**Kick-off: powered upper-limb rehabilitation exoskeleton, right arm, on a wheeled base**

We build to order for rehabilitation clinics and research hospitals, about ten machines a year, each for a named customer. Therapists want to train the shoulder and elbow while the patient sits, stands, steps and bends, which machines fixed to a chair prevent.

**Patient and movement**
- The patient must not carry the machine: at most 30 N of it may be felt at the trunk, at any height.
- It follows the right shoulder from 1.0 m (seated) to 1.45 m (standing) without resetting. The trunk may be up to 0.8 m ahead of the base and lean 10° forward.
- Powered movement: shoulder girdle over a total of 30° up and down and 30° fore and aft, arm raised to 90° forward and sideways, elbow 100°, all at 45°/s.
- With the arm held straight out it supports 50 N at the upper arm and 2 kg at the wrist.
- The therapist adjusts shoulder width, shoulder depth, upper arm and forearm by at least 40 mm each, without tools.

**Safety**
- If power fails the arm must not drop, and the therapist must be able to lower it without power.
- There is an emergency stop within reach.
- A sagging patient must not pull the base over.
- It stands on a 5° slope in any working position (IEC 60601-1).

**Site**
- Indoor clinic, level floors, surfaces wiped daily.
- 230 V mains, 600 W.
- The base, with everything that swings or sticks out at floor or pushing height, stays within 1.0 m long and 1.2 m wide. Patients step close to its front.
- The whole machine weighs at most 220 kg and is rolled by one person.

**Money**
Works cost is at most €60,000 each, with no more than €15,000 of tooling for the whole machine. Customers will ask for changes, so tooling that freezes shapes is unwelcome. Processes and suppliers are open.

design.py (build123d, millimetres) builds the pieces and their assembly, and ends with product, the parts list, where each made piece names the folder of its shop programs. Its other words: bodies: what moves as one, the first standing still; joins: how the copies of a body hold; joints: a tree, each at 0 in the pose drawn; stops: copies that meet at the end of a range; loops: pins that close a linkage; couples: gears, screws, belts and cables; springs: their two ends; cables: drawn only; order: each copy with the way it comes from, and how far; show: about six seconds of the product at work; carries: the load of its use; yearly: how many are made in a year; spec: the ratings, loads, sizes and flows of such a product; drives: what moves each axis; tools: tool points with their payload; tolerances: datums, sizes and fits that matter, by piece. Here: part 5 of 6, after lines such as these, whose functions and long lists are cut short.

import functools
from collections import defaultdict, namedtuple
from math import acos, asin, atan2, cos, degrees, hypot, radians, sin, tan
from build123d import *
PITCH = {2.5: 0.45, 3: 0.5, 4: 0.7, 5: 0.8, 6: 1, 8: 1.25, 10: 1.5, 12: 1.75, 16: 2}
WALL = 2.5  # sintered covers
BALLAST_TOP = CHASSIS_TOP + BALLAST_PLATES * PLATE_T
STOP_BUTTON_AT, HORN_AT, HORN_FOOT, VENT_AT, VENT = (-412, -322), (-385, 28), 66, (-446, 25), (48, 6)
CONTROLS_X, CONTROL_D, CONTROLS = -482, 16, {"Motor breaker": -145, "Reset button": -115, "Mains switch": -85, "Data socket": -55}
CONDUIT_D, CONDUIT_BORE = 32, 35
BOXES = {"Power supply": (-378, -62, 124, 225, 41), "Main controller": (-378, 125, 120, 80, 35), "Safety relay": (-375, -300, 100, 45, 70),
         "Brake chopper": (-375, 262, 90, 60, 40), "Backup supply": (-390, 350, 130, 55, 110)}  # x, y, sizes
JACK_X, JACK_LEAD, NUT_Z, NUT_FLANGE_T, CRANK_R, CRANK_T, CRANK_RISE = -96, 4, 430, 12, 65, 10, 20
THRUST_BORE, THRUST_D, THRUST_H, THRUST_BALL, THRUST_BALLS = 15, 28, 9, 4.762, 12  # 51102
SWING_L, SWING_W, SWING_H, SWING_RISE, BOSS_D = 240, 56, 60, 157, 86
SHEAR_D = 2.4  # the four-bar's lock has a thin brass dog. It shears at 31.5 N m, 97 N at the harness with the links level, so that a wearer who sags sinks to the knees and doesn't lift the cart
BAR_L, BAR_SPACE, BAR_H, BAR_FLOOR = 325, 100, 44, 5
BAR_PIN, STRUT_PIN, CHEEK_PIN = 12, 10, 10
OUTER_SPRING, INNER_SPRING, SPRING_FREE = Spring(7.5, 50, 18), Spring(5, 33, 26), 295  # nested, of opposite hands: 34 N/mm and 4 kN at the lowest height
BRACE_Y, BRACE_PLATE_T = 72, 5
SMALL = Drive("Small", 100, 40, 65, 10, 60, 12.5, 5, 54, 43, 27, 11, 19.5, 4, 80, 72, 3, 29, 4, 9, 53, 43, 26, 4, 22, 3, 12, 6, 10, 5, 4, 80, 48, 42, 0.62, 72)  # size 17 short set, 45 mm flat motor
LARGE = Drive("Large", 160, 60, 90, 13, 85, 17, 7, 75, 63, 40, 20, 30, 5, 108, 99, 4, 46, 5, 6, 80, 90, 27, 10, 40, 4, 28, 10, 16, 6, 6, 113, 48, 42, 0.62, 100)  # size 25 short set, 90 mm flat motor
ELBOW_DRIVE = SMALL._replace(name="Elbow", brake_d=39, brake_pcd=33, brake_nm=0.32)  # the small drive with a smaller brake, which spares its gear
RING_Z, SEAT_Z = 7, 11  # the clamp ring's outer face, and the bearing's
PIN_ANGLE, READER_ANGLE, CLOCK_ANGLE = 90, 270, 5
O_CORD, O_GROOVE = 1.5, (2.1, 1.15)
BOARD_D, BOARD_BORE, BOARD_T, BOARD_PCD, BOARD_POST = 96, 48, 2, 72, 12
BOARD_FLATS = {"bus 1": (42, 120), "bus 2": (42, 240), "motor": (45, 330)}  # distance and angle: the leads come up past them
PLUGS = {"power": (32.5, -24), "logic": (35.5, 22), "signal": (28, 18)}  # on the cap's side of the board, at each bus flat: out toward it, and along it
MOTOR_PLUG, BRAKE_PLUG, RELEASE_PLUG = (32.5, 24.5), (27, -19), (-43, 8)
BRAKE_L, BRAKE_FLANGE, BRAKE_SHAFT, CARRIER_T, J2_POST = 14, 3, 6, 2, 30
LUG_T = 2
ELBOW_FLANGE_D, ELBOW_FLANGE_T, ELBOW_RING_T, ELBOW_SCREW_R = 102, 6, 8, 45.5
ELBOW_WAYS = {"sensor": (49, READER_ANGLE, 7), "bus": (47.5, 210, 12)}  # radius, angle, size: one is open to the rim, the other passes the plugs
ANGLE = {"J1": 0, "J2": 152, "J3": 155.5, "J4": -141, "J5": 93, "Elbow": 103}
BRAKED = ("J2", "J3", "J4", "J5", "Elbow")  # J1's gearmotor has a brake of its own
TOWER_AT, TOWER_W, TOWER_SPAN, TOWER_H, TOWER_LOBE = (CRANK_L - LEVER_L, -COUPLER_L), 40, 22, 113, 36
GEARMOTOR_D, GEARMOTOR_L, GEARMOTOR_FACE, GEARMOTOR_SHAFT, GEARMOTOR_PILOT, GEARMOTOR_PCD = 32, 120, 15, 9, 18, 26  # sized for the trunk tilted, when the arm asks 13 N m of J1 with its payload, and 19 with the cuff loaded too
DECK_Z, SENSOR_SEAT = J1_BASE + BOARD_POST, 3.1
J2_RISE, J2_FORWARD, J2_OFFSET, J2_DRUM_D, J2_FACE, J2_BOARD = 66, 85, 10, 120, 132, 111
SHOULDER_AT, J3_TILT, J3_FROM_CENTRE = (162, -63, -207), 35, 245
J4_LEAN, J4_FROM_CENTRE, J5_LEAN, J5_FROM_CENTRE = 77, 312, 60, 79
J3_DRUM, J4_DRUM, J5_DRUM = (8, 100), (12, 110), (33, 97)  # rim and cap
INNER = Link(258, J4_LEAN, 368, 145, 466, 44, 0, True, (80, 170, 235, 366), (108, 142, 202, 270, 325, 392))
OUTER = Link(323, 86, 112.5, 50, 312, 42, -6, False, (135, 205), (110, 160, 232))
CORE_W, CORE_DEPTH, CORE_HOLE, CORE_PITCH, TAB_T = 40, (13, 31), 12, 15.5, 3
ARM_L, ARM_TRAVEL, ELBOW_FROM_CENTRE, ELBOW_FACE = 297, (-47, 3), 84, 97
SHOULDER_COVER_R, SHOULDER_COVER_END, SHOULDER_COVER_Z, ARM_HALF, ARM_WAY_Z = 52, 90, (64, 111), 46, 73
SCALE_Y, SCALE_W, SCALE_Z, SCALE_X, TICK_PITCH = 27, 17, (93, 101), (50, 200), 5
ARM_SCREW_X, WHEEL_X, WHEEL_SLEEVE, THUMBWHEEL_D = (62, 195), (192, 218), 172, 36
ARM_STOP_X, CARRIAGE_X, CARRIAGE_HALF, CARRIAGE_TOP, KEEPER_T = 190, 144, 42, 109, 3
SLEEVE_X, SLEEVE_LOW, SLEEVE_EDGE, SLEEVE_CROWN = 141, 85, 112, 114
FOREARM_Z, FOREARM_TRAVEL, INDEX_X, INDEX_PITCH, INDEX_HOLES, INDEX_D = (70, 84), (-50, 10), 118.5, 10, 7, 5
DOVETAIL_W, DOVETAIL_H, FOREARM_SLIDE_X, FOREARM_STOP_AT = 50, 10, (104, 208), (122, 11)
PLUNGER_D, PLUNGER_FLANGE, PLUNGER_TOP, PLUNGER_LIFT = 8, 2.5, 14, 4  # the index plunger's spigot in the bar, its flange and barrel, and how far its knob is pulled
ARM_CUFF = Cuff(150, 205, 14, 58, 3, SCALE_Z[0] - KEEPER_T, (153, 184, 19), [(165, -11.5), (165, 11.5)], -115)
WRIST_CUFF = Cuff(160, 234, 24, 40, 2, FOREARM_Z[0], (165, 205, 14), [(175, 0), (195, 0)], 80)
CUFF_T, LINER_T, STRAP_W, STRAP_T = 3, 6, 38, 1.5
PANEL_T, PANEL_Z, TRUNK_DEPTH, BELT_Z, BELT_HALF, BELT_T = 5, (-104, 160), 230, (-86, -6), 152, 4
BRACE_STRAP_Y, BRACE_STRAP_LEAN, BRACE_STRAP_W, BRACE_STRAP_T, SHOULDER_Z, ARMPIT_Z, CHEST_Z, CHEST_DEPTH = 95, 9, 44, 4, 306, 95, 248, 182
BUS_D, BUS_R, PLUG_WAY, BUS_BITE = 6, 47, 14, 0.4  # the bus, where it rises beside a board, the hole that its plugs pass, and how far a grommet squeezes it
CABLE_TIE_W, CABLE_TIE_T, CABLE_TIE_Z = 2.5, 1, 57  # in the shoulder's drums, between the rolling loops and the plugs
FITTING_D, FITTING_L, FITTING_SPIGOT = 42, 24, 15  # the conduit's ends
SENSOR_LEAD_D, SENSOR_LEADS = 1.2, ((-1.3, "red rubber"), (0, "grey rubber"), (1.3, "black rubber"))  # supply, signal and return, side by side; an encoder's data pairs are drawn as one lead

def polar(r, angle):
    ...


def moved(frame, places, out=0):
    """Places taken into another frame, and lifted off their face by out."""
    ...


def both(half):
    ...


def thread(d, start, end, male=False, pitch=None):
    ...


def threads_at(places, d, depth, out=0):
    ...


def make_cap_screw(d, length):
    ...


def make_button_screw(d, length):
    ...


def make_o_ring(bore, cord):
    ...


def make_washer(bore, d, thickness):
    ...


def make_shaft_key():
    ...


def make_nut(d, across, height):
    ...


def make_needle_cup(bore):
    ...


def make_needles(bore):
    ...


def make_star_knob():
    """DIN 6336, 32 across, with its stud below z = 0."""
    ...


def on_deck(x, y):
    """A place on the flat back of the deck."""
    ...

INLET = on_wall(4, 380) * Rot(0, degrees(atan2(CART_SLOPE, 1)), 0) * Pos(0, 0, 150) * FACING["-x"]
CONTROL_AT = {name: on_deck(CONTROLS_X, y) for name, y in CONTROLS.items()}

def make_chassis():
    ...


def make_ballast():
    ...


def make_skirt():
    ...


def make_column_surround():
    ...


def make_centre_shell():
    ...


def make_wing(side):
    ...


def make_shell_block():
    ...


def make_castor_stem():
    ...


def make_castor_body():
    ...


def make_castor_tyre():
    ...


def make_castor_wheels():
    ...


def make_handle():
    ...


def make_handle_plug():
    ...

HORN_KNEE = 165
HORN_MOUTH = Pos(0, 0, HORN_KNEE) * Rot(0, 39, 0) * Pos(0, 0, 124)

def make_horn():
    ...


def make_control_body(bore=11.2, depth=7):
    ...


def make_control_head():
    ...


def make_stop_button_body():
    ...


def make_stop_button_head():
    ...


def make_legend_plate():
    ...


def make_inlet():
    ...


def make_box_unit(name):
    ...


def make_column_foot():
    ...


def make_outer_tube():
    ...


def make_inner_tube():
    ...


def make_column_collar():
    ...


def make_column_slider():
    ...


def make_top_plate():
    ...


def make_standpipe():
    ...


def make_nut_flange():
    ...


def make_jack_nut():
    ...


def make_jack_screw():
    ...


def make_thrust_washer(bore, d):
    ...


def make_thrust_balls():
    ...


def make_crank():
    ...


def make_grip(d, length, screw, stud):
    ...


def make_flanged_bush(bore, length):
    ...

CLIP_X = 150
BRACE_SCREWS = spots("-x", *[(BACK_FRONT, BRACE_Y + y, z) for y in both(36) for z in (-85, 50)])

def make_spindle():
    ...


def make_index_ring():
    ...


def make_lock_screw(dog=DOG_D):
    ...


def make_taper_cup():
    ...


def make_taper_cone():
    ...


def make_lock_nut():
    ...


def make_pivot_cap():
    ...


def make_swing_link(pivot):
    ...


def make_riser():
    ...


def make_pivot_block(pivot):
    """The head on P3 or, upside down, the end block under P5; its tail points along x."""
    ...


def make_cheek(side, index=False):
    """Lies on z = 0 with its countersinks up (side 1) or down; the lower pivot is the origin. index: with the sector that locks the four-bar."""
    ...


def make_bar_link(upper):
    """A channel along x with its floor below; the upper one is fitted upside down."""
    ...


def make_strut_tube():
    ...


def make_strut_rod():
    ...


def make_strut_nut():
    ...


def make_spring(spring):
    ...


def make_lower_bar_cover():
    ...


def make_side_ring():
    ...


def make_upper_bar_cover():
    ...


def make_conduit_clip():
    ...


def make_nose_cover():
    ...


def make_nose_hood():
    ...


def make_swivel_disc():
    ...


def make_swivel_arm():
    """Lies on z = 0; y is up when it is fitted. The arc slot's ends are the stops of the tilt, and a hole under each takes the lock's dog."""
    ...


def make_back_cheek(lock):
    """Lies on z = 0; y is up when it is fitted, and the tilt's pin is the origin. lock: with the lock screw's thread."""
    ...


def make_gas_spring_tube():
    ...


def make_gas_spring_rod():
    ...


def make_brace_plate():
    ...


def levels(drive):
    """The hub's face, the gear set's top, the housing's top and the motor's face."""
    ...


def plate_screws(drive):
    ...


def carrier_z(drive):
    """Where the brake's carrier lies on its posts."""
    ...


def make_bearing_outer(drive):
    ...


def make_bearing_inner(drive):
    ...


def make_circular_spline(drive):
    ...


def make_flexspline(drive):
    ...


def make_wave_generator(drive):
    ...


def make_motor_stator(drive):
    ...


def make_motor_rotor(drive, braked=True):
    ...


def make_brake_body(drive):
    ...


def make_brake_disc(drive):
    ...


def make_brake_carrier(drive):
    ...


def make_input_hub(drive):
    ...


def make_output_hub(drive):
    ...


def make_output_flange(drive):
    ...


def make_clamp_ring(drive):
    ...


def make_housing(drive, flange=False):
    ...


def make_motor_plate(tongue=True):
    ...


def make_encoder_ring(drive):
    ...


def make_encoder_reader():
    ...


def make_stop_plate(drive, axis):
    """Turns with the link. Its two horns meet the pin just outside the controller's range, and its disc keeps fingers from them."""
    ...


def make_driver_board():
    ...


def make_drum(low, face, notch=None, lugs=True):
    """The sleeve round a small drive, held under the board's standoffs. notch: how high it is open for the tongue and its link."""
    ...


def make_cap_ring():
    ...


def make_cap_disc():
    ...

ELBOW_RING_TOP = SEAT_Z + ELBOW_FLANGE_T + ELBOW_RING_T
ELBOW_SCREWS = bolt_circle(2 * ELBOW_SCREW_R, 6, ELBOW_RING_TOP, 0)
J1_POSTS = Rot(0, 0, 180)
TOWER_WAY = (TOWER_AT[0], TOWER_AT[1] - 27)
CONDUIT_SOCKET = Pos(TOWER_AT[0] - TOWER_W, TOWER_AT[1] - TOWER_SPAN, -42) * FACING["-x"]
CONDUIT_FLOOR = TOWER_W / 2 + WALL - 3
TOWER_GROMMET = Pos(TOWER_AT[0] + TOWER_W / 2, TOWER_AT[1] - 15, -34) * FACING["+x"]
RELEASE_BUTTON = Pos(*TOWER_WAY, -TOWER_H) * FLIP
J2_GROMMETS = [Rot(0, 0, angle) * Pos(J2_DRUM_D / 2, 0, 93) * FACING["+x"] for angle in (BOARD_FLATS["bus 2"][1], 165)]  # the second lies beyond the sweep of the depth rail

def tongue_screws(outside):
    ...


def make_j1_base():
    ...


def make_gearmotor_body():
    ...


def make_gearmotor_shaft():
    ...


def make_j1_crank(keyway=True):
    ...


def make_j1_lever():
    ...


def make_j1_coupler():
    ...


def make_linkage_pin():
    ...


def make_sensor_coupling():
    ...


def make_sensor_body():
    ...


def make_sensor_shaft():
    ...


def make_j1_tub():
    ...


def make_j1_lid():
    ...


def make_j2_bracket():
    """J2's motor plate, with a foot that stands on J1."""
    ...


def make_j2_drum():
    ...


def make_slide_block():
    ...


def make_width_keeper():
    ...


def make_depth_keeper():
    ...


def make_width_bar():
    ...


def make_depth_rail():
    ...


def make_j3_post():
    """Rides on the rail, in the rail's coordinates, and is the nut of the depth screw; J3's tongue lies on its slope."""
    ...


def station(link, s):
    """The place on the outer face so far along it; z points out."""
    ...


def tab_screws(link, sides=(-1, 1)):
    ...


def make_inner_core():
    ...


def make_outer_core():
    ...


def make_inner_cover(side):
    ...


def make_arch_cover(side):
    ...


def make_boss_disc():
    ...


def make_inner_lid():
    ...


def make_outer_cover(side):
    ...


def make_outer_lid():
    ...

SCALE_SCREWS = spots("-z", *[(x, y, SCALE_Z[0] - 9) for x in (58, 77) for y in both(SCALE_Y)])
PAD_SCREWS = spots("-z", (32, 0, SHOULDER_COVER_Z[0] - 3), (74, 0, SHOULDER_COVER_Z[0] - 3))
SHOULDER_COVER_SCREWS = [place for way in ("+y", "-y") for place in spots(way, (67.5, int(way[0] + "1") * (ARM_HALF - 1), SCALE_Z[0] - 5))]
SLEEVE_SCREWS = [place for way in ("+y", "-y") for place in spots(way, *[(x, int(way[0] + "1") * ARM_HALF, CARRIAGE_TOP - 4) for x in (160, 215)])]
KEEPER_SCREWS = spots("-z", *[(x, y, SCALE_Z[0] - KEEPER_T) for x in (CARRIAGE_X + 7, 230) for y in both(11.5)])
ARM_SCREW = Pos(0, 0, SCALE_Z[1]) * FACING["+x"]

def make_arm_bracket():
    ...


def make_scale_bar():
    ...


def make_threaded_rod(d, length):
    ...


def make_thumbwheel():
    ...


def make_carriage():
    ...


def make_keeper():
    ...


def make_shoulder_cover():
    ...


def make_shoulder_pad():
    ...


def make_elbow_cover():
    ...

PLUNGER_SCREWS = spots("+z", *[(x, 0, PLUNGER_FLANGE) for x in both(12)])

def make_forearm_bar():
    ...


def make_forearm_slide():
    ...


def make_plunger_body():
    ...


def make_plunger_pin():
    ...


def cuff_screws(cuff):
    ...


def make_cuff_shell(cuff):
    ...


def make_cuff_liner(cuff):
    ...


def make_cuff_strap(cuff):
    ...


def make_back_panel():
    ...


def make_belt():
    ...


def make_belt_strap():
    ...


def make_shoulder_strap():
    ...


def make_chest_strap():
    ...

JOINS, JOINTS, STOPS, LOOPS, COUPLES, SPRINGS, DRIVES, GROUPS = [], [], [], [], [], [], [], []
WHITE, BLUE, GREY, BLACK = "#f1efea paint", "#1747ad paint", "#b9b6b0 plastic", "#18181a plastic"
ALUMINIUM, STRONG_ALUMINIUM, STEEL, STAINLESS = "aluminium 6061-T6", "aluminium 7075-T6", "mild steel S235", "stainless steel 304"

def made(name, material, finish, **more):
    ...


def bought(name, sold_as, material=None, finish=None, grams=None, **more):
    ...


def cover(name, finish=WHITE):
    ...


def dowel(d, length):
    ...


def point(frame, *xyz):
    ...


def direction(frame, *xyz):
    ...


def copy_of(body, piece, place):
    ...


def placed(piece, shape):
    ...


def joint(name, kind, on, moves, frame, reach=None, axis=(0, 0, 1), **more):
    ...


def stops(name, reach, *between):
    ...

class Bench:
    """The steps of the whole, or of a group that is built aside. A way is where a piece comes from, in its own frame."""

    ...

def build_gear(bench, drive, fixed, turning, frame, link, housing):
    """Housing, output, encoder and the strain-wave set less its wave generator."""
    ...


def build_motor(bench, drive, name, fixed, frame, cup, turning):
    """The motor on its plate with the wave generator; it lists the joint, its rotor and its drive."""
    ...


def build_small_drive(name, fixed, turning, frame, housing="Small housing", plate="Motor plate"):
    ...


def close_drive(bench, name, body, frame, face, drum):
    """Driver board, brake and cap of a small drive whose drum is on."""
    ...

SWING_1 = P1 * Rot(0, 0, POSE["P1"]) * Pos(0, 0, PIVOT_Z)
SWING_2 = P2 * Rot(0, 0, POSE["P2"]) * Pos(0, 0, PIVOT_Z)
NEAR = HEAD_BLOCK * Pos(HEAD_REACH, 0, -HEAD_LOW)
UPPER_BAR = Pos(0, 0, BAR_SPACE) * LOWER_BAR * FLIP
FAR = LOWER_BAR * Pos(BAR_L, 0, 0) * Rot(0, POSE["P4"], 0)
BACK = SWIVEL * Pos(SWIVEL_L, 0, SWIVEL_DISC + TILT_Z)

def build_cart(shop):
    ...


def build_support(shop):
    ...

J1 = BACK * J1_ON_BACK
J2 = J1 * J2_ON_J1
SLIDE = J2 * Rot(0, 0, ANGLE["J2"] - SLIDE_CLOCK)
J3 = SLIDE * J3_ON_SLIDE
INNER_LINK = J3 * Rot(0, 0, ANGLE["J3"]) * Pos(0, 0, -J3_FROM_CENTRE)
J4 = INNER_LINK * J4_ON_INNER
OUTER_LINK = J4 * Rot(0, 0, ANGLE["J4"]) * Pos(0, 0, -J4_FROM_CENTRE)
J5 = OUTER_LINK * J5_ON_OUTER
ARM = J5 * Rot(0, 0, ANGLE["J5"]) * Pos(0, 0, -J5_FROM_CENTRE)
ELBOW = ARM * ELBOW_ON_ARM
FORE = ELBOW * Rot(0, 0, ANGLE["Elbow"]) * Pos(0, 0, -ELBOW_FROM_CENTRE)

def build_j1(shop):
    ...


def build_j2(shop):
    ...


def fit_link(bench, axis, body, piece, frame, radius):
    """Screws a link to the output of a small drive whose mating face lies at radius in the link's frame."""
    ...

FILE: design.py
def build_shoulder(shop):
    inner = build_small_drive("J3", "depth slide", "inner link", J3)
    fit_link(inner, "J3", "inner link", made("Inner core", STRONG_ALUMINIUM, "aluminium"), INNER_LINK, J3_FROM_CENTRE)
    inner.take(build_small_drive("J4", "inner link", "outer link", J4), J4, travel=60)
    inner.screws("inner link", "Sunk", 5, 20, J4, tongue_screws(True))
    halves = [inner.put("inner link", cover("Lower inner cover"), INNER_LINK, (0, -1, 0), 70)]
    inner.put("inner link", cover("Boss disc"), INNER_LINK * Pos(0, 0, INNER.top - INNER.depth), (0, 1, 0), 60)
    halves += [inner.put("inner link", cover(name), INNER_LINK, (0, side, 0), 70) for name, side in (("Upper inner cover", 1), ("Lower arch cover", -1), ("Upper arch cover", 1))]
    inner.screws("inner link", "Button", 3, 8, INNER_LINK, tab_screws(INNER))
    close_drive(inner, "J4", "inner link", J4, J4_DRUM[1], halves[2:])
    shop.take(inner, J3, (-1, 0, 0), 45)
    shop.screws("depth slide", "Sunk", 5, 20, J3, tongue_screws(True))
    close_drive(shop, "J3", "depth slide", J3, J3_DRUM[1], shop.put("depth slide", cover("J3 drum"), J3, travel=110))
    shop.put("inner link", cover("Inner lid", BLUE), INNER_LINK, (-sin(radians(J4_LEAN / 2)), 0, -cos(radians(J4_LEAN / 2))), 25, snap=halves)
    fit_link(shop, "J4", "outer link", made("Outer core", STRONG_ALUMINIUM, "aluminium"), OUTER_LINK, J4_FROM_CENTRE)

    shop.take(build_small_drive("J5", "outer link", "upper arm", J5), J5, (-1, 0, 0), 60)
    shop.screws("outer link", "Button", 5, 18, J5, tongue_screws(False))
    close_drive(shop, "J5", "outer link", J5, J5_DRUM[1], shop.put("outer link", cover("J5 drum"), J5, travel=110))
    halves = [shop.put("outer link", cover("Lower outer cover"), OUTER_LINK, (0, -1, 0), 70), copy_of("outer link", cover("Upper outer cover"), OUTER_LINK)]
    shop.steps.append({"put": halves[1:], "path": [direction(OUTER_LINK, 0, 15, 0), direction(OUTER_LINK, 14, 30, 0)]})
    shop.screws("outer link", "Button", 3, 8, OUTER_LINK, tab_screws(OUTER))
    shop.put("outer link", cover("Outer lid", BLUE), OUTER_LINK, (sin(radians(J5_LEAN)), 0, cos(radians(J5_LEAN))), 35, snap=halves)


def fit_cuff(bench, body, name, cuff, frame, screw):
    shell = bench.put(body, cover(f"{name} cuff shell", "#2a2a2d plastic"), frame, (0, 0, -1))
    bench.screws(body, "Cap", 4, screw, frame, cuff_screws(cuff))
    liner = bought(f"{name} cuff liner", f"padded orthotic liner, {2 * (cuff.r - CUFF_T)} mm, hook and loop", "foam", "#303033 plastic", round(0.5 * cuff.r))
    strap = bought(f"{name} cuff strap", "webbing strap 38 mm with ratchet buckle", "fabric", BLACK, 45)
    for piece in (liner, strap):
        bench.steps.append({"put": [name_ := copy_of(body, piece, frame)], "in_place": "wound"})
        JOINS.append([name_, shell, "glue"])  # by glued-on hook-and-loop tape, so that it comes off for washing


def build_arm(shop):
    shop.put("upper arm", cover("Shoulder cover"), ARM, (0, 0, -1), 50)
    bracket = fit_link(shop, "J5", "upper arm", made("Arm bracket", STRONG_ALUMINIUM, "aluminium"), ARM, J5_FROM_CENTRE)
    shop.screws("upper arm", "Button", 3, 14, ARM, SHOULDER_COVER_SCREWS)
    bars = shop.put_all("upper arm", made("Scale bar", STRONG_ALUMINIUM, "aluminium"), [ARM * Pos(0, y, 0) for y in both(SCALE_Y)], (1, 0, 0), 45)
    shop.screws("upper arm", "Cap", 5, 16, ARM, SCALE_SCREWS)
    length = ARM_SCREW_X[1] - ARM_SCREW_X[0]
    screw = shop.put("upper arm", bought("Arm screw", f"ROD M8x{length}"), ARM * ARM_SCREW * Pos(0, 0, ARM_SCREW_X[1]), glue=bracket)  # screwed in with threadlocker
    shop.put("upper arm", cover("Shoulder pad"), ARM, (0, 0, -1))
    shop.screws("upper arm", "Sunk", 4, 14, ARM, PAD_SCREWS)
    piece = made("Thumbwheel", ALUMINIUM, "#1f56b8 anodised", threads=[thread(8, (0, 0, WHEEL_SLEEVE), (0, 0, WHEEL_SLEEVE + 20))])
    wheel = shop.put("thumbwheel", piece, ARM * ARM_SCREW)

    elbow = Bench("elbow")
    cup = build_gear(elbow, SMALL, "carriage", "forearm", ELBOW, ELBOW * Rot(0, 0, ANGLE["Elbow"]), "Elbow housing")
    carriage = elbow.put("carriage", made("Carriage", ALUMINIUM, "aluminium"), ARM)
    elbow.screws("carriage", "Cap", 4, 14, ELBOW, ELBOW_SCREWS)
    r, angle, way = ELBOW_WAYS["bus"]
    liner = bought("Elbow grommet", f"split strain relief sleeve {BUS_D} x {way} x {ELBOW_RING_T}, grips the sheath with 60 N", "rubber", "black rubber", 0.8)
    elbow.put("carriage", liner, ELBOW * Pos(*polar(r, angle), ELBOW_RING_TOP), travel=12, press=carriage)
    motor = Bench("elbow motor")
    motor.put("carriage", made("Elbow motor plate", STRONG_ALUMINIUM, "aluminium"), ELBOW)
    build_motor(motor, SMALL, "Elbow", "carriage", ELBOW, cup, "forearm")
    elbow.take(motor, ELBOW)
    elbow.screws("carriage", "Cap", 4, 14, ELBOW, plate_screws(SMALL))
    shop.take(elbow, ARM)
    pin = shop.put_all("carriage", dowel(4, 12), [ARM * Pos(ARM_STOP_X, y, CARRIAGE_TOP - 12) for y in both(SCALE_Y)], press=carriage)[0]
    shop.put("carriage", made("Keeper", ALUMINIUM, "aluminium"), ARM, (0, 0, -1))
    shop.screws("carriage", "Sunk", 4, 14, ARM, KEEPER_SCREWS)
    shell = shop.put("carriage", cover("Elbow cover"), ARM, travel=90)
    shop.screws("carriage", "Button", 3, 10, ARM, SLEEVE_SCREWS)
    close_drive(shop, "Elbow", "carriage", ELBOW, ELBOW_FACE, shell)
    fit_cuff(shop, "carriage", "Arm", ARM_CUFF, ARM, 30)
    joint("arm length", "slide", "upper arm", "carriage", ARM, ARM_TRAVEL, (1, 0, 0))
    joint("thumbwheel", "hinge", "carriage", "thumbwheel", ARM * ARM_SCREW, [end * 360 / PITCH[8] for end in ARM_TRAVEL])
    COUPLES.append({"follows": "arm length", "drive": "thumbwheel", "ratio": PITCH[8] / 360, "between": [screw, wheel]})
    stops("arm length", ARM_TRAVEL, pin, bars[0])

    bar = fit_link(shop, "Elbow", "forearm", made("Forearm bar", STRONG_ALUMINIUM, WHITE), FORE, ELBOW_FROM_CENTRE)
    slide = shop.put("forearm slide", made("Forearm slide", ALUMINIUM, WHITE), FORE, (1, 0, 0), 60)
    sold_as, seat = "indexing plunger with a 5 mm pin, pull knob and flange for two M3 screws", FORE * Pos(INDEX_X, 0, FOREARM_Z[1])
    case, pin = shop.unit(seat, ("forearm", bought("Plunger body", sold_as, "stainless steel", "stainless steel", 14)),
                          ("index pin", bought("Plunger pin", sold_as, "PA6", BLACK, 6)))
    shop.screws("forearm", "Cap", 3, 6, seat, PLUNGER_SCREWS)
    stop = shop.put("forearm slide", dowel(4, 12), FORE * Pos(*FOREARM_STOP_AT, FOREARM_Z[0]), (0, 0, -1), press=slide)
    fit_cuff(shop, "forearm slide", "Wrist", WRIST_CUFF, FORE, 10)
    joint("index pin", "slide", "forearm", "index pin", seat, (0, PLUNGER_LIFT), holds_by=[pin, case])  # its knob is pulled while the slide is moved
    joint("forearm length", "slide", "forearm", "forearm slide", FORE, FOREARM_TRAVEL, (1, 0, 0), after={"index pin": PLUNGER_LIFT}, holds_by=[pin, slide])
    stops("forearm length", FOREARM_TRAVEL, stop, bar)


def build_brace(shop):
    sold_as, middle = "trunk orthosis with back panel, lumbar belt and shoulder harness, size M", BACK * Pos(0, BRACE_Y, 0)
    parts = [copy_of("back", bought("Back panel", sold_as, "fabric", "#8d8b88 plastic", 260, threads=threads_at(moved(Pos(BRACE_PLATE_T, -BRACE_Y, 0), BRACE_SCREWS), 5, PANEL_T)), middle),
             copy_of("back", bought("Lumbar belt", sold_as, "fabric", "#aaa49d plastic", 220), middle), copy_of("back", bought("Belt strap", sold_as, "fabric", BLACK, 30), middle),
             copy_of("back", bought("Chest strap", sold_as, "fabric", BLACK, 35), middle)]
    for side in (-1, 1):
        lean = Pos(0, side * BRACE_STRAP_Y, SHOULDER_Z) * Rot(side * BRACE_STRAP_LEAN, 0, 0) * Pos(0, 0, -SHOULDER_Z)
        parts.append(copy_of("back", bought("Shoulder strap", sold_as, "fabric", "#cfcbc4 plastic", 60), middle * lean))
    JOINS.extend([parts[a], parts[b], "sew"] for a, b in ((1, 0), (2, 1), (4, 0), (5, 0), (3, 4), (3, 5)))
    shop.step(parts, BACK, (1, 0, 0), 30)
    shop.screws("back", "Button", 5, 10, BACK, BRACE_SCREWS)


SHOP = Bench()
for stage in (build_cart, build_support, build_j1, build_j2, build_shoulder, build_arm, build_brace):
    stage(SHOP)


# ---------------------------------------------------------------- wiring
# 230 V, 3 A: mains inlet, two-pole switch, fused supply. The earth wire has its own screw in the ballast, and toothed washers bond chassis, column and handle to that.
# 24 V logic, 2 A: from the supply through the backup supply, which keeps it live for half an hour without mains and tells the controller when its battery is low, and the main controller's fuse; then, in the bus,
# to each driver board, which makes its own 12, 5 and 3.3 V.
# 24 V motors, 15 A: from the supply through the breaker on the deck and the safety relay to the brake chopper, which so stays on the bus whatever opens, and on into the bus.
# Both channels of the stop button and the controller's enable hold that relay in; once it has dropped, only the reset button brings it back.
# The six brakes take 0.2 A each from the motor rail, through an output of their boards, and are held open at half duty. Stop button, breaker, a blown
# logic fuse or a pulled plug lets their springs close them, and they hold 62 N m (J2: 99, elbow: 32) at the joint. The therapist's computer plugs into the data socket.
# 24 V release, 1.2 A: for as long as the button on J1's tower is held, it passes the logic rail to the bus's release core, which opens all six brakes with no motor power
# and no program. The therapist lowers the arm with the other hand, and the boards short their motors to damp it.
# The bus has two cores of 1.5 mm2 for the motors and five of 0.25 mm2 for logic, CAN and release. It runs through the conduit to the J1 board, and on to those of J2, J3, J4, J5
# and the elbow, whose second bus plugs stay free and whose solder jumper ends the CAN line. It carries 8 A with all six at their rated torque, and 15 A with two at their
# peak, which is the controller's limit. At each board its cores fan out to a 15 A power plug and a logic plug.
# The conduit is locked in a fitting at each end and slides in its clips. The bus is gripped before every moving loop, by a grommet or a cable tie, so that no plug is pulled.
# Each board has three motor cores of 1 mm2 on a 15 A plug (14 A peak), one lead to the motor's Hall sensors, encoder and thermistor, one to the joint's sensor
# (RS-422 clock and data pairs, or J1's wiper) and one to the brake.
# A cable is one sheath round all its cores, outward and return; the plugs on its ends aren't drawn

CABLES = []


def cable(d, *stretches, finish="black rubber"):
    """Through stretches (body, frame, points...); a point is (x, y, z), or that with a direction."""
    stations = [(body, frame, spot) for body, frame, *spots_ in stretches for spot in spots_]
    places = [Vector(point(frame, *spot[:3])) for _, frame, spot in stations]
    steps = [(b - a).normalized() for a, b in zip(places, places[1:])]
    ways = [Vector(direction(frame, *spot[3])) if len(spot) > 3 else steps[max(k - 1, 0)] + steps[min(k, len(steps) - 1)] for k, (_, frame, spot) in enumerate(stations)]
    CABLES.append({"d": d, "finish": finish, "through": [[body, [round(v, 2) for v in place], [round(v, 3) for v in way.normalized()]] for (body, _, _), place, way in zip(stations, places, ways)]})


def around(r, angle, z, *way):
    return (*polar(r, angle), z, *way)


def at_flat(name, out, along_, z, *way):
    """A point by one of a board's flats: so far out toward it, and so far along it; the direction likewise."""
    turn = Rot(0, 0, BOARD_FLATS[name][1])
    return (*point(turn, out, along_, z), *[direction(turn, *xyz) for xyz in way])


def socket(name, board, way=1):
    """Where the bus's sheath ends beside a board; way 1 leaves it, -1 arrives."""
    return at_flat(name, BUS_R, 0, board + BOARD_T, (0, 0, -way))


def terminal(name, y, way=1):
    x, middle, length, _, _ = BOXES[name]
    return x + length / 2, middle + y, BALLAST_TOP + 10, (way, 0, 0)


def wire_cart():
    here, horn, button, low = Pos(), on_deck(*HORN_AT), on_deck(*STOP_BUTTON_AT), BALLAST_TOP + 10

    def from_control(d, name, y, *way):
        cable(d, ("frame", CONTROL_AT[name], (0, y, -38, (0, 0, -1))), ("frame", here, *way))

    from_control(7, "Mains switch", 3.5, (-478, -60, 500), (-440, 30, low + 110), (*point(INLET, 0, 0, -60), direction(INLET, 0, 0, 1)), (*point(INLET, 0, 0, -34), direction(INLET, 0, 0, 1)))
    from_control(7, "Mains switch", -3.5, (-440, -70, 500), (-290, 10, low + 90), (-245, 20, low + 35), terminal("Power supply", 80, -1))
    cable(3, ("frame", INLET, (0, 6, -34, (0, 0, -1))), ("frame", here, (-478, 50, low + 35), (-462, 14, low + 14), (-455, 3, BALLAST_TOP + 1.5, (0.5, -0.3, -0.8))), finish="#7fa83a rubber")
    cable(5, ("frame", here, terminal("Power supply", 50), (-275, 15, low - 10), (-255, 180, low - 20), (-275, 345, low - 5), terminal("Backup supply", 10, -1)))
    cable(5, ("frame", here, terminal("Backup supply", -10), (-292, 320, low - 8), (-280, 200, low - 18), (-285, 115, low - 10), terminal("Main controller", -20, -1)))
    from_control(6, "Motor breaker", 3.5, (-440, -135, 500), (-290, -135, low + 90), (-255, -140, low + 30), terminal("Power supply", -80, -1))
    from_control(6, "Motor breaker", -3.5, (-440, -150, 510), (-300, -215, low + 110), (-258, -275, low + 35), terminal("Safety relay", 14, -1))
    from_control(4, "Reset button", 0, (-430, -118, 520), (-295, -205, low + 130), (-262, -290, low + 45), terminal("Safety relay", 0, -1))
    from_control(5, "Data socket", 0, (-440, -35, 530), (-330, 100, low + 110), (-280, 125, low + 35), terminal("Main controller", 0, -1))
    cable(6, ("frame", here, terminal("Safety relay", 7), (-262, -270, low + 20), (-300, -100, low + 70), (-300, 140, low + 70), (-295, 230, low + 25), terminal("Brake chopper", -10, -1)))
    cable(4, ("frame", here, terminal("Main controller", -10), (-255, 90, low + 12), (-225, -40, low + 15), (-232, -190, low + 10), (-262, -296, low + 6), terminal("Safety relay", -7, -1)))
    cable(5, ("frame", button, (0, 0, -46.5, (0, 0, -1))), ("frame", here, (-360, -325, 460), (-285, -320, low + 80), (-270, -315, low + 22), terminal("Safety relay", -14, -1)))
    mouth, out = horn * HORN_MOUTH, (0, 0, 1)
    for side, way in ((1, [terminal("Brake chopper", 10), (-295, 270, low + 30), (-310, 200, low + 110), (-350, 90, 470)]), (-1, [terminal("Main controller", 15), (-284, 138, low + 35), (-330, 60, 460)])):
        cable(BUS_D, ("frame", here, *way), ("frame", horn, (0, side * 4, -60, out), (0, side * 4, HORN_KNEE - 30, out)),
              ("frame", mouth, (0, side * 4, -94, out), (0, side * 4, 2, out)))
    cable(CONDUIT_D, ("frame", mouth, (0, 0, 2, out), (0, 0, FITTING_L + 4, out)), ("swing 1", SWING_1, (-30, 150, 330)),
          ("swing 2", SWING_2, (-90, 0, SWING_H + 45), (47, 0, SWING_H + 26, (1, 0, 0))), ("head", NEAR, (-95, 35, 135)),
          ("upper bar", UPPER_BAR, (CLIP_X - 23, 0, -BAR_H / 2 - WALL - 26, (1, 0, 0))), ("end block", FAR, (-95, 0, 175)),
          ("back", J1, (-220, -112, -105)), ("back", J1 * CONDUIT_SOCKET, (0, 0, FITTING_L + 4, (0, 0, -1)), (0, 0, 2, (0, 0, -1))))


def fan_out(body, frame, board, *names):
    """The bus's cores, from the end of its sheath to their plugs."""
    top, (out, pins), logic = board + BOARD_T, PLUGS["power"], PLUGS["logic"]
    for name in names:
        for side, finish in ((-1, "red rubber"), (1, "black rubber")):
            cable(2, (body, frame, at_flat(name, 47, side * 1.2, top, (0, 0, 1)), at_flat(name, 41, 4 + side, top + 7.5), at_flat(name, out - 2.5 * side, -3, top + 5, (-0.2, -1, -0.3)),
                      at_flat(name, out - 2.5 * side, pins + 13, top + 3, (0, -1, 0))), finish=finish)
        cable(2.5, (body, frame, at_flat(name, 47, 1.5, top, (0, 0, 1)), at_flat(name, 43, 8, top + 8), at_flat(name, logic[0], logic[1] - 2, top + 7, (-0.3, 1, -0.6))), finish="grey rubber")


def motor_cores(body, frame, board, *before):
    """Up past the board's motor flat and over to the plug; before: their stretches on the way there."""
    top, (x, y) = board + BOARD_T, MOTOR_PLUG
    for k in (-1, 0, 1):
        spread = [(body, place, *[(px, py + 2.2 * k, pz, *way) for px, py, pz, *way in row]) for place, *row in before]
        cable(2, *spread, (body, frame, at_flat("motor", 48.5, 2.2 * k, top - 1, (0, 0, 1)), at_flat("motor", 42, 5 + 2.2 * k, top + 6.5), (x + 3.5 * k, y - 12, top + 3, (0, 1, 0))))


def to_signal_plug(name, board, aside=0):
    """Up past a bus flat, beside the bus, and over to the signal plug there."""
    top = board + BOARD_T
    return at_flat(name, 45, 14 + aside, top - 1, (0, 0, 1)), at_flat(name, 38, 14 + aside, top + 8.5), at_flat(name, PLUGS["signal"][0], PLUGS["signal"][1] - 3 + aside, top + 7, (-1, 0, -0.6))

def leads(name, body, frame, drive, board, gap):
    """From a drive's motor, encoder and brake to its board; the encoder's lead rises at the radius gap."""
    face, rim, out, large = levels(drive)[3] + 6.5, drive.motor_d / 2, (1, 0, 0), drive is LARGE
    rise = [(rim + 7, 0, face + 7, (0, 0, 1)), (rim + 7, 0, board - 18, (0, 0, 1))] if large else [(41, 0, face + 0.5, out)]
    motor_cores(body, frame, board, (frame * Rot(0, 0, BOARD_FLATS["motor"][1]), (rim, 0, face, out), *rise))
    cable(2, (body, frame * Rot(0, 0, BOARD_FLATS["bus 1"][1] + 18), (rim, 0, face, out), *rise), (body, frame, *to_signal_plug("bus 1", board)), finish="grey rubber")
    for aside, finish in SENSOR_LEADS:
        cable(SENSOR_LEAD_D, (body, frame * Rot(0, 0, READER_ANGLE), (drive.encoder_d / 2 + 9.6, aside, 4), (gap, aside, RING_Z, (0, 0, 1)), (gap, aside, board - 22, (0, 0, 1))),
              (body, frame, *to_signal_plug("bus 2", board, aside)), finish=finish)
    if name in BRAKED:
        coil, top = carrier_z(drive) + CARRIER_T + BRAKE_L, board + BOARD_T
        start = [around(19, -35, coil, (0, 0, 1)), around(21, -35, top + 3), around(26, -35, top + 10)] if large else [around(drive.brake_d / 2, -35, coil - 5), around(30, -35, coil - 9)]
        cable(2, (body, frame, *start, (*BRAKE_PLUG, top + 7, (0, 0, -1))), finish="red rubber")


def bus_in(board):
    """From beside a small drive's tongue, under a lug, and up to the board."""
    return (78, -27.5, 39), (50, -27.5, 39), around(47, -42, 39), around(47, -65, 39), around(47, -94, 40), at_flat("bus 2", BUS_R, 0, CABLE_TIE_Z - 1, (0, 0, 1)), socket("bus 2", board, -1)


def rolling_loop(fixed, turning, frame, board, way, tip, end, low):
    """Down from the board and round the output in a U that rolls as the link turns; its tip lies at one angle, and it comes back to the angle end."""
    start, r, bend, arc = BOARD_FLATS["bus 1"][1], 45.5, 3 * BUS_D, 23

    def level(angle, z, sense):
        return around(r, angle, z, (*polar(sense, angle + 90), 0))

    there = [level(angle, low + 2 * bend, way) for angle in range(start + way * arc, tip - way * (arc + 20), way * 40)]
    back = [level(angle, low, -way) for angle in range(tip - way * arc, end, -way * 40)]
    return ((fixed, frame, socket("bus 1", board), at_flat("bus 1", BUS_R, 0, CABLE_TIE_Z - 3, (0, 0, -1)), around(r + 1, start, low + 3 * bend, (0, 0, -1)), *there),
            (turning, frame, level(tip - way * arc, low + 2 * bend, way), around(r, tip, low + bend, (0, 0, -1)), *back))


def beside_core(link, y, *stations, depth=sum(CORE_DEPTH) / 2):
    return [tuple((station(link, s) * Pos(0, y, -depth)).position) for s in stations]


def wire_exoskeleton():
    board, j1_board, (x, y) = levels(SMALL)[3] + LUG_T + BOARD_POST, DECK_Z + WALL + BOARD_POST, TOWER_WAY
    plugs, down, up, under = J1 * J1_POSTS, (0, 0, 1), (0, 0, -1), CORE_DEPTH[1] + 4.2
    side, top = TOWER_AT[1] - GEARMOTOR_D / 2, j1_board + BOARD_T
    cable(BUS_D, ("back", J1 * CONDUIT_SOCKET, (0, 0, 2, up), (0, 0, -CONDUIT_FLOOR - 5, up)),
          ("back", J1, (x - 5, y + 1, -31), (x - 3.3, y - 2.5, -5, down), (x - 3.3, y - 2.5, 19, down), (x + 7, y + 2, 27.5), (x + 19, y + 12, 26.5), (5, -74, 26.5), (14, -52, 27.5), around(45, 299, 37)), ("back", plugs, socket("bus 1", j1_board, -1)))
    motor_cores("back", plugs, j1_board, (J1 * Pos(x, y) * Rot(0, 0, 90), (11, 0, -66), (6, 0, -54), (4.5, 0, 0, down), (4.5, 0, 21, down)),
                (J1 * Rot(0, 0, 90), (-107, 19, 31), (-97, 8, 32), (-78, 1, 32), (-55, 4, 32), (-26, 10, 32), (-6, 23, 32), (10, 29, 32), (22, 38, 38)))
    cable(2, ("back", J1, (x - 5, side + 0.8, -72), (x - 6, y + 5, -58), (x - 5.5, y + 3, 0, down), (x - 5.5, y + 3, 21, down), (x + 3, y + 6, 30), (x + 25, y + 18, 31), (7, -74, 31), (14, -50, 32), (24, -36, 36)),
          ("back", plugs, *to_signal_plug("bus 1", j1_board)), finish="grey rubber")
    cable(2, ("back", J1, (x + 5, side + 1.8, -90), (x + 10, y + 8, -78), (x + 10, y + 8, -55), (x + 5.5, y + 3, 0, down), (x + 5.5, y + 3, 21, down), (x + 12, y + 8, 30), (-4, -98, 32), (3.5, -78, 32), (0.5, -55, 32),
              (-6, -25, 32), (-19, -5, 32), (-25, 11, 32), (-35, 26, 38)), ("back", plugs, at_flat("motor", 48, -6, top - 1, down), at_flat("motor", 40, -4, top + 10), (*BRAKE_PLUG, top + 7, up)), finish="red rubber")
    cable(2, ("back", J1 * RELEASE_BUTTON, (0, 0, -38, up)), ("back", J1, (x, y + 1.7, -55, down), (x, y + 1.7, 21, down), (x + 8, y + 4, 31), (x + 27, y + 17, 31), (9.5, -74, 31), (16, -52, 32), (19, -40, 37)),
          ("back", plugs, at_flat("bus 1", 45.5, 6, top - 1, down), around(42, 136, top + 6), around(41, 156, top + 9), (*RELEASE_PLUG, top + 7, (-0.4, -0.6, -1))))
    for aside, finish in SENSOR_LEADS:
        cable(SENSOR_LEAD_D, ("back", J1, (-aside, 11, DECK_Z + 8), (3 - aside, 32, DECK_Z + 6)), ("back", plugs, *to_signal_plug("bus 2", j1_board, aside)), finish=finish)
    cable(BUS_D, ("back", plugs, socket("bus 2", j1_board)),
          ("back", J1, around(45, 59, 37), around(46, 40, 27.5), around(47, -5, 26.5), around(48, -40, 26.5), (12, -74, 26.5), (x + 25, y + 8, 26.5), (x + 9, y - 2.5, 27.5), (x + 3.3, y - 2.5, 21, up), (x + 3.3, y - 2.5, -2, up)),
          ("back", J1, (x + 5, y + 3, -22)), ("back", J1 * TOWER_GROMMET, (0, 0, -6, down), (0, 0, 3, down), (18, 0, 45)), ("scapula", J2_GROMMETS_AT[0], (12, 0, 45), (0, 0, 3, up), (0, 0, -6, up)), ("scapula", J2, socket("bus 2", J2_BOARD, -1)))
    fan_out("back", plugs, j1_board, "bus 1", "bus 2")
    for name, body, frame, drive, z, gap in (("J2", "scapula", J2, LARGE, J2_BOARD, 55.8), ("J3", "depth slide", J3, SMALL, board, 41.5), ("J4", "inner link", J4, SMALL, board, 41.5),
                                             ("J5", "outer link", J5, SMALL, board, 41.5), ("Elbow", "carriage", ELBOW, ELBOW_DRIVE, board, ELBOW_WAYS["sensor"][0] - 1)):
        leads(name, body, frame, drive, z, gap)
        fan_out(body, frame, z, "bus 2", *["bus 1"] * (name != "Elbow"))
    # a free loop, long enough for either end of J2 with both slides right out
    cable(BUS_D, ("scapula", J2, socket("bus 1", J2_BOARD), around(47, 128, 99), around(46, 150, 93)), ("scapula", J2_GROMMETS_AT[1], (0, 0, -6, down), (0, 0, 3, down), (0, 0, 30)),
          ("width slide", SLIDE, (62, 118, 105)), ("depth slide", J3, (104, -18, 62), *bus_in(board)))
    cable(BUS_D, *rolling_loop("depth slide", "inner link", J3, board, 1, 262, 195, -12),
          ("inner link", INNER_LINK, *beside_core(INNER, 27, 62, 130, 205, 260, 315, 355)), ("inner link", J4, *bus_in(board)))
    cable(BUS_D, *rolling_loop("inner link", "outer link", J4, board, -1, 45, 180, -14),
          ("outer link", OUTER_LINK, *beside_core(OUTER, -27, 52, 80), *beside_core(OUTER, -25, 115, depth=under), *beside_core(OUTER, 0, 145, depth=under), *beside_core(OUTER, 22, 175, depth=under),
           *beside_core(OUTER, 27, 215)), ("outer link", J5, *bus_in(board)[1:]))
    r, angle, _ = ELBOW_WAYS["bus"]
    cable(BUS_D, *rolling_loop("outer link", "upper arm", J5, board, -1, -10, 40, -11),
          ("upper arm", ARM, (44, -37, 69), (70, -SCALE_Y, ARM_WAY_Z, (1, 0, 0)), (SHOULDER_COVER_END, -SCALE_Y, ARM_WAY_Z, (1, 0, 0))),
          ("carriage", ARM, (SLEEVE_X + 10, -SCALE_Y, ARM_CUFF.seat - 3.1, (1, 0, 0)), (238, -SCALE_Y, ARM_CUFF.seat - 3.1, (1, 0, 0))),
          ("carriage", ELBOW, around(r, angle, ELBOW_RING_TOP - ELBOW_RING_T, down), around(r, angle, ELBOW_RING_TOP + 3, down), socket("bus 2", board, -1)))


J2_GROMMETS_AT = moved(J2, J2_GROMMETS)
wire_cart()
wire_exoskeleton()

if __name__ == "__main__":
    assembly = Compound(children=[
        *placed("Chassis", make_chassis()),  # Chassis
        *placed("Skirt", make_skirt()),  # Skirt
        *placed("Castor stem", make_castor_stem()),  # Castor stem
        *placed("Castor body", make_castor_body()),  # Castor body
        *placed("Castor wheels", make_castor_wheels()),  # Castor wheels
        *placed("Castor tyre", make_castor_tyre()),  # Castor tyre
        *placed("Ballast plate", make_ballast()),  # Ballast plate
        *placed("Toothed washer M10", make_washer(10.5, 18, 1)),  # Toothed washer M10
        *placed("Power supply", make_box_unit("Power supply")),  # Power supply
        *placed("Main controller", make_box_unit("Main controller")),  # Main controller
        *placed("Safety relay", make_box_unit("Safety relay")),  # Safety relay
        *placed("Brake chopper", make_box_unit("Brake chopper")),  # Brake chopper
        *placed("Backup supply", make_box_unit("Backup supply")),  # Backup supply
        *placed("Toothed washer", make_washer(4.3, 8, 0.5)),  # Toothed washer
        *placed("Earth terminal", make_washer(4.3, 9, 1)),  # Earth terminal
        *placed("Column foot", make_column_foot()),  # Column foot
        *placed("Standpipe", make_standpipe()),  # Standpipe
        *placed("Nut flange", make_nut_flange()),  # Nut flange
        *placed("Outer tube", make_outer_tube()),  # Outer tube
        *placed("Jack nut", make_jack_nut()),  # Jack nut
        *placed("Jack screw", make_jack_screw()),  # Jack screw
        *placed("Thrust housing washer", make_thrust_washer(THRUST_BORE + 1, THRUST_D)),  # Thrust housing washer
        *placed("Thrust balls", make_thrust_balls()),  # Thrust balls
        *placed("Thrust shaft washer", make_thrust_washer(THRUST_BORE, THRUST_D - 0.2)),  # Thrust shaft washer
        *placed("Centre shell", make_centre_shell()),  # Centre shell
        *placed("Shell block", make_shell_block()),  # Shell block
        *placed("Column surround", make_column_surround()),  # Column surround
        *placed("Motor breaker", make_control_body()),  # Motor breaker
        *placed("Motor breaker head", make_control_head()),  # Motor breaker head
        *placed("Reset button", make_control_body()),  # Reset button
        *placed("Reset button head", make_control_head()),  # Reset button head
        *placed("Mains switch", make_control_body()),  # Mains switch
        *placed("Mains switch head", make_control_head()),  # Mains switch head
        *placed("Data socket", make_control_body(12, 12)),  # Data socket
        *placed("Control nut", make_nut(CONTROL_D, 19, 3)),  # Control nut
        *placed("Horn", make_horn()),  # Horn
        *placed("Mains inlet", make_inlet()),  # Mains inlet
        *placed("Inlet nut", make_nut(24, 30, 5)),  # Inlet nut
        *placed("Right wing", make_wing(-1)),  # Right wing
        *placed("Legend plate", make_legend_plate()),  # Legend plate
        *placed("Stop button body", make_stop_button_body()),  # Stop button body
        *placed("Stop button head", make_stop_button_head()),  # Stop button head
        *placed("Button nut", make_nut(22, 28, 5)),  # Button nut
        *placed("Left wing", make_wing(1)),  # Left wing
        *placed("Large washer", make_washer(6.6, 22, 2)),  # Large washer
        *placed("Handle", make_handle()),  # Handle
        *placed("Handle plug", make_handle_plug()),  # Handle plug
        *placed("Top plate", make_top_plate()),  # Top plate
        *placed("Inner tube", make_inner_tube()),  # Inner tube
        *placed("Bush 15x9", make_flanged_bush(THRUST_BORE, 9)),  # Bush 15x9
        *placed("Column collar", make_column_collar()),  # Column collar
        *placed("Column slider", make_column_slider()),  # Column slider
        *placed("Crank sleeve", make_washer(THRUST_BORE + 0.1, 22, CRANK_RISE)),  # Crank sleeve
        *placed("Crank", make_crank()),  # Crank
        *placed("Crank grip", make_grip(18, 56, 6, 9)),  # Crank grip
        *placed("Spindle", make_spindle()),  # Spindle
        *placed("Taper cup", make_taper_cup()),  # Taper cup
        *placed("Taper cone", make_taper_cone()),  # Taper cone
        *placed("Index ring", make_index_ring()),  # Index ring
        *placed("First swing link", make_swing_link("P1")),  # First swing link
        *placed("Riser", make_riser()),  # Riser
        *placed("Lock nut", make_lock_nut()),  # Lock nut
        *placed("Pivot cap", make_pivot_cap()),  # Pivot cap
        *placed("Lock screw", make_lock_screw()),  # Lock screw
        *placed("Shear screw", make_lock_screw(SHEAR_D)),  # Shear screw
        *placed("Second swing link", make_swing_link("P2")),  # Second swing link
        *placed("Conduit clip", make_conduit_clip()),  # Conduit clip
        *placed("Head block", make_pivot_block("P3")),  # Head block
        *placed("Lock grip", make_grip(34, 60, 8, 78)),  # Lock grip
        *placed("Index cheek", make_cheek(-1, index=True)),  # Index cheek
        *placed("Right cheek", make_cheek(1)),  # Right cheek
        *placed("Lower bar", make_bar_link(upper=False)),  # Lower bar
        *placed("Bush 12x9", make_flanged_bush(BAR_PIN, 9)),  # Bush 12x9
        *placed("Strut rod", make_strut_rod()),  # Strut rod
        *placed("Needle cup HK1012", make_needle_cup(STRUT_PIN)),  # Needle cup HK1012
        *placed("Needles HK1012", make_needles(STRUT_PIN)),  # Needles HK1012
        *placed("Strut nut", make_strut_nut()),  # Strut nut
        *placed("Inner balance spring", make_spring(INNER_SPRING)),  # Inner balance spring
        *placed("Outer balance spring", make_spring(OUTER_SPRING)),  # Outer balance spring
        *placed("Strut tube", make_strut_tube()),  # Strut tube
        *placed("Upper bar", make_bar_link(upper=True)),  # Upper bar
        *placed("Needle cup HK1210", make_needle_cup(BAR_PIN)),  # Needle cup HK1210
        *placed("Needles HK1210", make_needles(BAR_PIN)),  # Needles HK1210
        *placed("End block", make_pivot_block("P5")),  # End block
        *placed("Left cheek", make_cheek(-1)),  # Left cheek
        *placed("Upper bar cover", make_upper_bar_cover()),  # Upper bar cover
        *placed("Lower bar cover", make_lower_bar_cover()),  # Lower bar cover
        *placed("Side ring", make_side_ring()),  # Side ring
        *placed("Nose cover", make_nose_cover()),  # Nose cover
        *placed("Nose hood", make_nose_hood()),  # Nose hood
        *placed("Swivel disc", make_swivel_disc()),  # Swivel disc
        *placed("Swivel arm", make_swivel_arm()),  # Swivel arm
        *placed("Gas spring rod", make_gas_spring_rod()),  # Gas spring rod
        *placed("Gas spring tube", make_gas_spring_tube()),  # Gas spring tube
        *placed("Right back cheek", make_back_cheek(lock=False)),  # Right back cheek
        *placed("Left back cheek", make_back_cheek(lock=True)),  # Left back cheek
        *placed("Brace plate", make_brace_plate()),  # Brace plate
        *placed("J1 base", make_j1_base()),  # J1 base
        *placed("Small output hub", make_output_hub(SMALL)),  # Small output hub
        *placed("Small bearing outer ring", make_bearing_outer(SMALL)),  # Small bearing outer ring
        *placed("Small bearing inner ring", make_bearing_inner(SMALL)),  # Small bearing inner ring
        *placed("Small output flange", make_output_flange(SMALL)),  # Small output flange
        *placed("Small clamp ring", make_clamp_ring(SMALL)),  # Small clamp ring
        *placed("Gearmotor body", make_gearmotor_body()),  # Gearmotor body
        *placed("Gearmotor shaft", make_gearmotor_shaft()),  # Gearmotor shaft
        *placed("Shaft key", make_shaft_key()),  # Shaft key
        *placed("J1 lever", make_j1_lever()),  # J1 lever
        *placed("J1 crank", make_j1_crank()),  # J1 crank
        *placed("J1 coupler", make_j1_coupler()),  # J1 coupler
        *placed("Linkage pin", make_linkage_pin()),  # Linkage pin
        *placed("Sensor coupling", make_sensor_coupling()),  # Sensor coupling
        *placed("J1 tub", make_j1_tub()),  # J1 tub
        *placed("Sensor body", make_sensor_body()),  # Sensor body
        *placed("Sensor shaft", make_sensor_shaft()),  # Sensor shaft
        *placed("Driver board", make_driver_board()),  # Driver board
        *placed("Cap ring", make_cap_ring()),  # Cap ring
        *placed("Cap disc", make_cap_disc()),  # Cap disc
        *placed("J1 lid", make_j1_lid()),  # J1 lid
        *placed("Release button", make_control_body()),  # Release button
        *placed("Release button head", make_control_head()),  # Release button head
        *placed("J1 stop plate", make_stop_plate(SMALL, "J1")),  # J1 stop plate
        *placed("J2 bracket", make_j2_bracket()),  # J2 bracket
        *placed("Large housing", make_housing(LARGE)),  # Large housing
        *placed("Large output hub", make_output_hub(LARGE)),  # Large output hub
        *placed("Large bearing outer ring", make_bearing_outer(LARGE)),  # Large bearing outer ring
        *placed("Large bearing inner ring", make_bearing_inner(LARGE)),  # Large bearing inner ring
        *placed("Large output flange", make_output_flange(LARGE)),  # Large output flange
        *placed("Large clamp ring", make_clamp_ring(LARGE)),  # Large clamp ring
        *placed("Large encoder ring", make_encoder_ring(LARGE)),  # Large encoder ring
        *placed("Encoder reader", make_encoder_reader()),  # Encoder reader
        *placed("Large flexspline", make_flexspline(LARGE)),  # Large flexspline
        *placed("Large circular spline", make_circular_spline(LARGE)),  # Large circular spline
        *placed("Large motor stator", make_motor_stator(LARGE)),  # Large motor stator
        *placed("Large motor rotor", make_motor_rotor(LARGE)),  # Large motor rotor
        *placed("Large wave generator", make_wave_generator(LARGE)),  # Large wave generator
        *placed("Large input hub", make_input_hub(LARGE)),  # Large input hub
        *placed("Large O-ring", make_o_ring(LARGE.gear_d + 1.5, O_CORD)),  # Large O-ring
        *placed("Large brake carrier", make_brake_carrier(LARGE)),  # Large brake carrier
        *placed("Large brake body", make_brake_body(LARGE)),  # Large brake body
        *placed("Large brake disc", make_brake_disc(LARGE)),  # Large brake disc
        *placed("J2 drum", make_j2_drum()),  # J2 drum
        *placed("J2 stop plate", make_stop_plate(LARGE, "J2")),  # J2 stop plate
        *placed("Slide block", make_slide_block()),  # Slide block
        *placed("Width bar", make_width_bar()),  # Width bar
        *placed("Depth rail", make_depth_rail()),  # Depth rail
        *placed("Width keeper", make_width_keeper()),  # Width keeper
        *placed("Star knob M6x100", make_star_knob()),  # Star knob M6x100
        *placed("J3 post", make_j3_post()),  # J3 post
        *placed("Depth keeper", make_depth_keeper()),  # Depth keeper
        *placed("Small housing", make_housing(SMALL)),  # Small housing
        *placed("Small encoder ring", make_encoder_ring(SMALL)),  # Small encoder ring
        *placed("Small flexspline", make_flexspline(SMALL)),  # Small flexspline
        *placed("Small circular spline", make_circular_spline(SMALL)),  # Small circular spline
        *placed("Motor plate", make_motor_plate()),  # Motor plate
        *placed("Small motor stator", make_motor_stator(SMALL)),  # Small motor stator
        *placed("Small motor rotor", make_motor_rotor(SMALL)),  # Small motor rotor
        *placed("Small wave generator", make_wave_generator(SMALL)),  # Small wave generator
        *placed("Small input hub", make_input_hub(SMALL)),  # Small input hub
        *placed("Small O-ring", make_o_ring(SMALL.gear_d + 1.5, O_CORD)),  # Small O-ring
        *placed("J3 stop plate", make_stop_plate(SMALL, "J3")),  # J3 stop plate
        *placed("Inner core", make_inner_core()),  # Inner core
        *placed("Lower inner cover", make_inner_cover(-1)),  # Lower inner cover
        *placed("Boss disc", make_boss_disc()),  # Boss disc
        *placed("Upper inner cover", make_inner_cover(1)),  # Upper inner cover
        *placed("Lower arch cover", make_arch_cover(-1)),  # Lower arch cover
        *placed("Upper arch cover", make_arch_cover(1)),  # Upper arch cover
        *placed("Small brake carrier", make_brake_carrier(SMALL)),  # Small brake carrier
        *placed("Small brake body", make_brake_body(SMALL)),  # Small brake body
        *placed("Small brake disc", make_brake_disc(SMALL)),  # Small brake disc
        *placed("J3 drum", make_drum(*J3_DRUM, notch=54)),  # J3 drum
        *placed("Inner lid", make_inner_lid()),  # Inner lid
        *placed("J4 stop plate", make_stop_plate(SMALL, "J4")),  # J4 stop plate
        *placed("Outer core", make_outer_core()),  # Outer core
        *placed("J5 drum", make_drum(*J5_DRUM, notch=63)),  # J5 drum
        *placed("Lower outer cover", make_outer_cover(-1)),  # Lower outer cover
        *placed("Upper outer cover", make_outer_cover(1)),  # Upper outer cover
        *placed("Outer lid", make_outer_lid()),  # Outer lid
        *placed("Shoulder cover", make_shoulder_cover()),  # Shoulder cover
        *placed("J5 stop plate", make_stop_plate(SMALL, "J5")),  # J5 stop plate
        *placed("Arm bracket", make_arm_bracket()),  # Arm bracket
        *placed("Scale bar", make_scale_bar()),  # Scale bar
        *placed("Arm screw", make_threaded_rod(8, ARM_SCREW_X[1] - ARM_SCREW_X[0])),  # Arm screw
        *placed("Shoulder pad", make_shoulder_pad()),  # Shoulder pad
        *placed("Thumbwheel", make_thumbwheel()),  # Thumbwheel
        *placed("Elbow housing", make_housing(SMALL, flange=True)),  # Elbow housing
        *placed("Carriage", make_carriage()),  # Carriage
        *placed("Elbow motor plate", make_motor_plate(tongue=False)),  # Elbow motor plate
        *placed("Keeper", make_keeper()),  # Keeper
        *placed("Elbow cover", make_elbow_cover()),  # Elbow cover
        *placed("Elbow brake carrier", make_brake_carrier(ELBOW_DRIVE)),  # Elbow brake carrier
        *placed("Elbow brake body", make_brake_body(ELBOW_DRIVE)),  # Elbow brake body
        *placed("Elbow brake disc", make_brake_disc(ELBOW_DRIVE)),  # Elbow brake disc
        *placed("Arm cuff shell", make_cuff_shell(ARM_CUFF)),  # Arm cuff shell
        *placed("Arm cuff liner", make_cuff_liner(ARM_CUFF)),  # Arm cuff liner
        *placed("Arm cuff strap", make_cuff_strap(ARM_CUFF)),  # Arm cuff strap
        *placed("Elbow stop plate", make_stop_plate(SMALL, "Elbow")),  # Elbow stop plate
        *placed("Forearm bar", make_forearm_bar()),  # Forearm bar
        *placed("Forearm slide", make_forearm_slide()),  # Forearm slide
        *placed("Plunger body", make_plunger_body()),  # Plunger body
        *placed("Plunger pin", make_plunger_pin()),  # Plunger pin
        *placed("Wrist cuff shell", make_cuff_shell(WRIST_CUFF)),  # Wrist cuff shell
        *placed("Wrist cuff liner", make_cuff_liner(WRIST_CUFF)),  # Wrist cuff liner
        *placed("Wrist cuff strap", make_cuff_strap(WRIST_CUFF)),  # Wrist cuff strap
        *placed("Back panel", make_back_panel()),  # Back panel
        *placed("Lumbar belt", make_belt()),  # Lumbar belt
        *placed("Belt strap", make_belt_strap()),  # Belt strap
        *placed("Chest strap", make_chest_strap()),  # Chest strap
        *placed("Shoulder strap", make_shoulder_strap()),  # Shoulder strap
        *placed("Button screw M3x8", make_button_screw(3, 8)),  # Button screw M3x8
        *placed("Button screw M3x10", make_button_screw(3, 10)),  # Button screw M3x10
        *placed("Button screw M3x14", make_button_screw(3, 14)),  # Button screw M3x14
        *placed("Button screw M4x8", make_button_screw(4, 8)),  # Button screw M4x8
        *placed("Button screw M4x10", make_button_screw(4, 10)),  # Button screw M4x10
        *placed("Button screw M4x12", make_button_screw(4, 12)),  # Button screw M4x12
        *placed("Button screw M4x14", make_button_screw(4, 14)),  # Button screw M4x14
        *placed("Button screw M5x10", make_button_screw(5, 10)),  # Button screw M5x10
        *placed("Button screw M5x12", make_button_screw(5, 12)),  # Button screw M5x12
        *placed("Button screw M5x18", make_button_screw(5, 18)),  # Button screw M5x18
        *placed("Button screw M6x12", make_button_screw(6, 12)),  # Button screw M6x12
        *placed("Cap screw M2.5x5", make_cap_screw(2.5, 5)),  # Cap screw M2.5x5
        *placed("Cap screw M2.5x6", make_cap_screw(2.5, 6)),  # Cap screw M2.5x6
        *placed("Cap screw M3x6", make_cap_screw(3, 6)),  # Cap screw M3x6
        *placed("Cap screw M3x10", make_cap_screw(3, 10)),  # Cap screw M3x10
        *placed("Cap screw M3x14", make_cap_screw(3, 14)),  # Cap screw M3x14
        *placed("Cap screw M4x8", make_cap_screw(4, 8)),  # Cap screw M4x8
        *placed("Cap screw M4x10", make_cap_screw(4, 10)),  # Cap screw M4x10
        *placed("Cap screw M4x14", make_cap_screw(4, 14)),  # Cap screw M4x14
        *placed("Cap screw M4x20", make_cap_screw(4, 20)),  # Cap screw M4x20
        *placed("Cap screw M4x30", make_cap_screw(4, 30)),  # Cap screw M4x30
        *placed("Cap screw M5x10", make_cap_screw(5, 10)),  # Cap screw M5x10
        *placed("Cap screw M5x12", make_cap_screw(5, 12)),  # Cap screw M5x12
        *placed("Cap screw M5x16", make_cap_screw(5, 16)),  # Cap screw M5x16
        *placed("Cap screw M5x20", make_cap_screw(5, 20)),  # Cap screw M5x20
        *placed("Cap screw M5x30", make_cap_screw(5, 30)),  # Cap screw M5x30
        *placed("Cap screw M6x25", make_cap_screw(6, 25)),  # Cap screw M6x25
        *placed("Cap screw M6x35", make_cap_screw(6, 35)),  # Cap screw M6x35
        *placed("Cap screw M8x12", make_cap_screw(8, 12)),  # Cap screw M8x12
        *placed("Cap screw M8x16", make_cap_screw(8, 16)),  # Cap screw M8x16
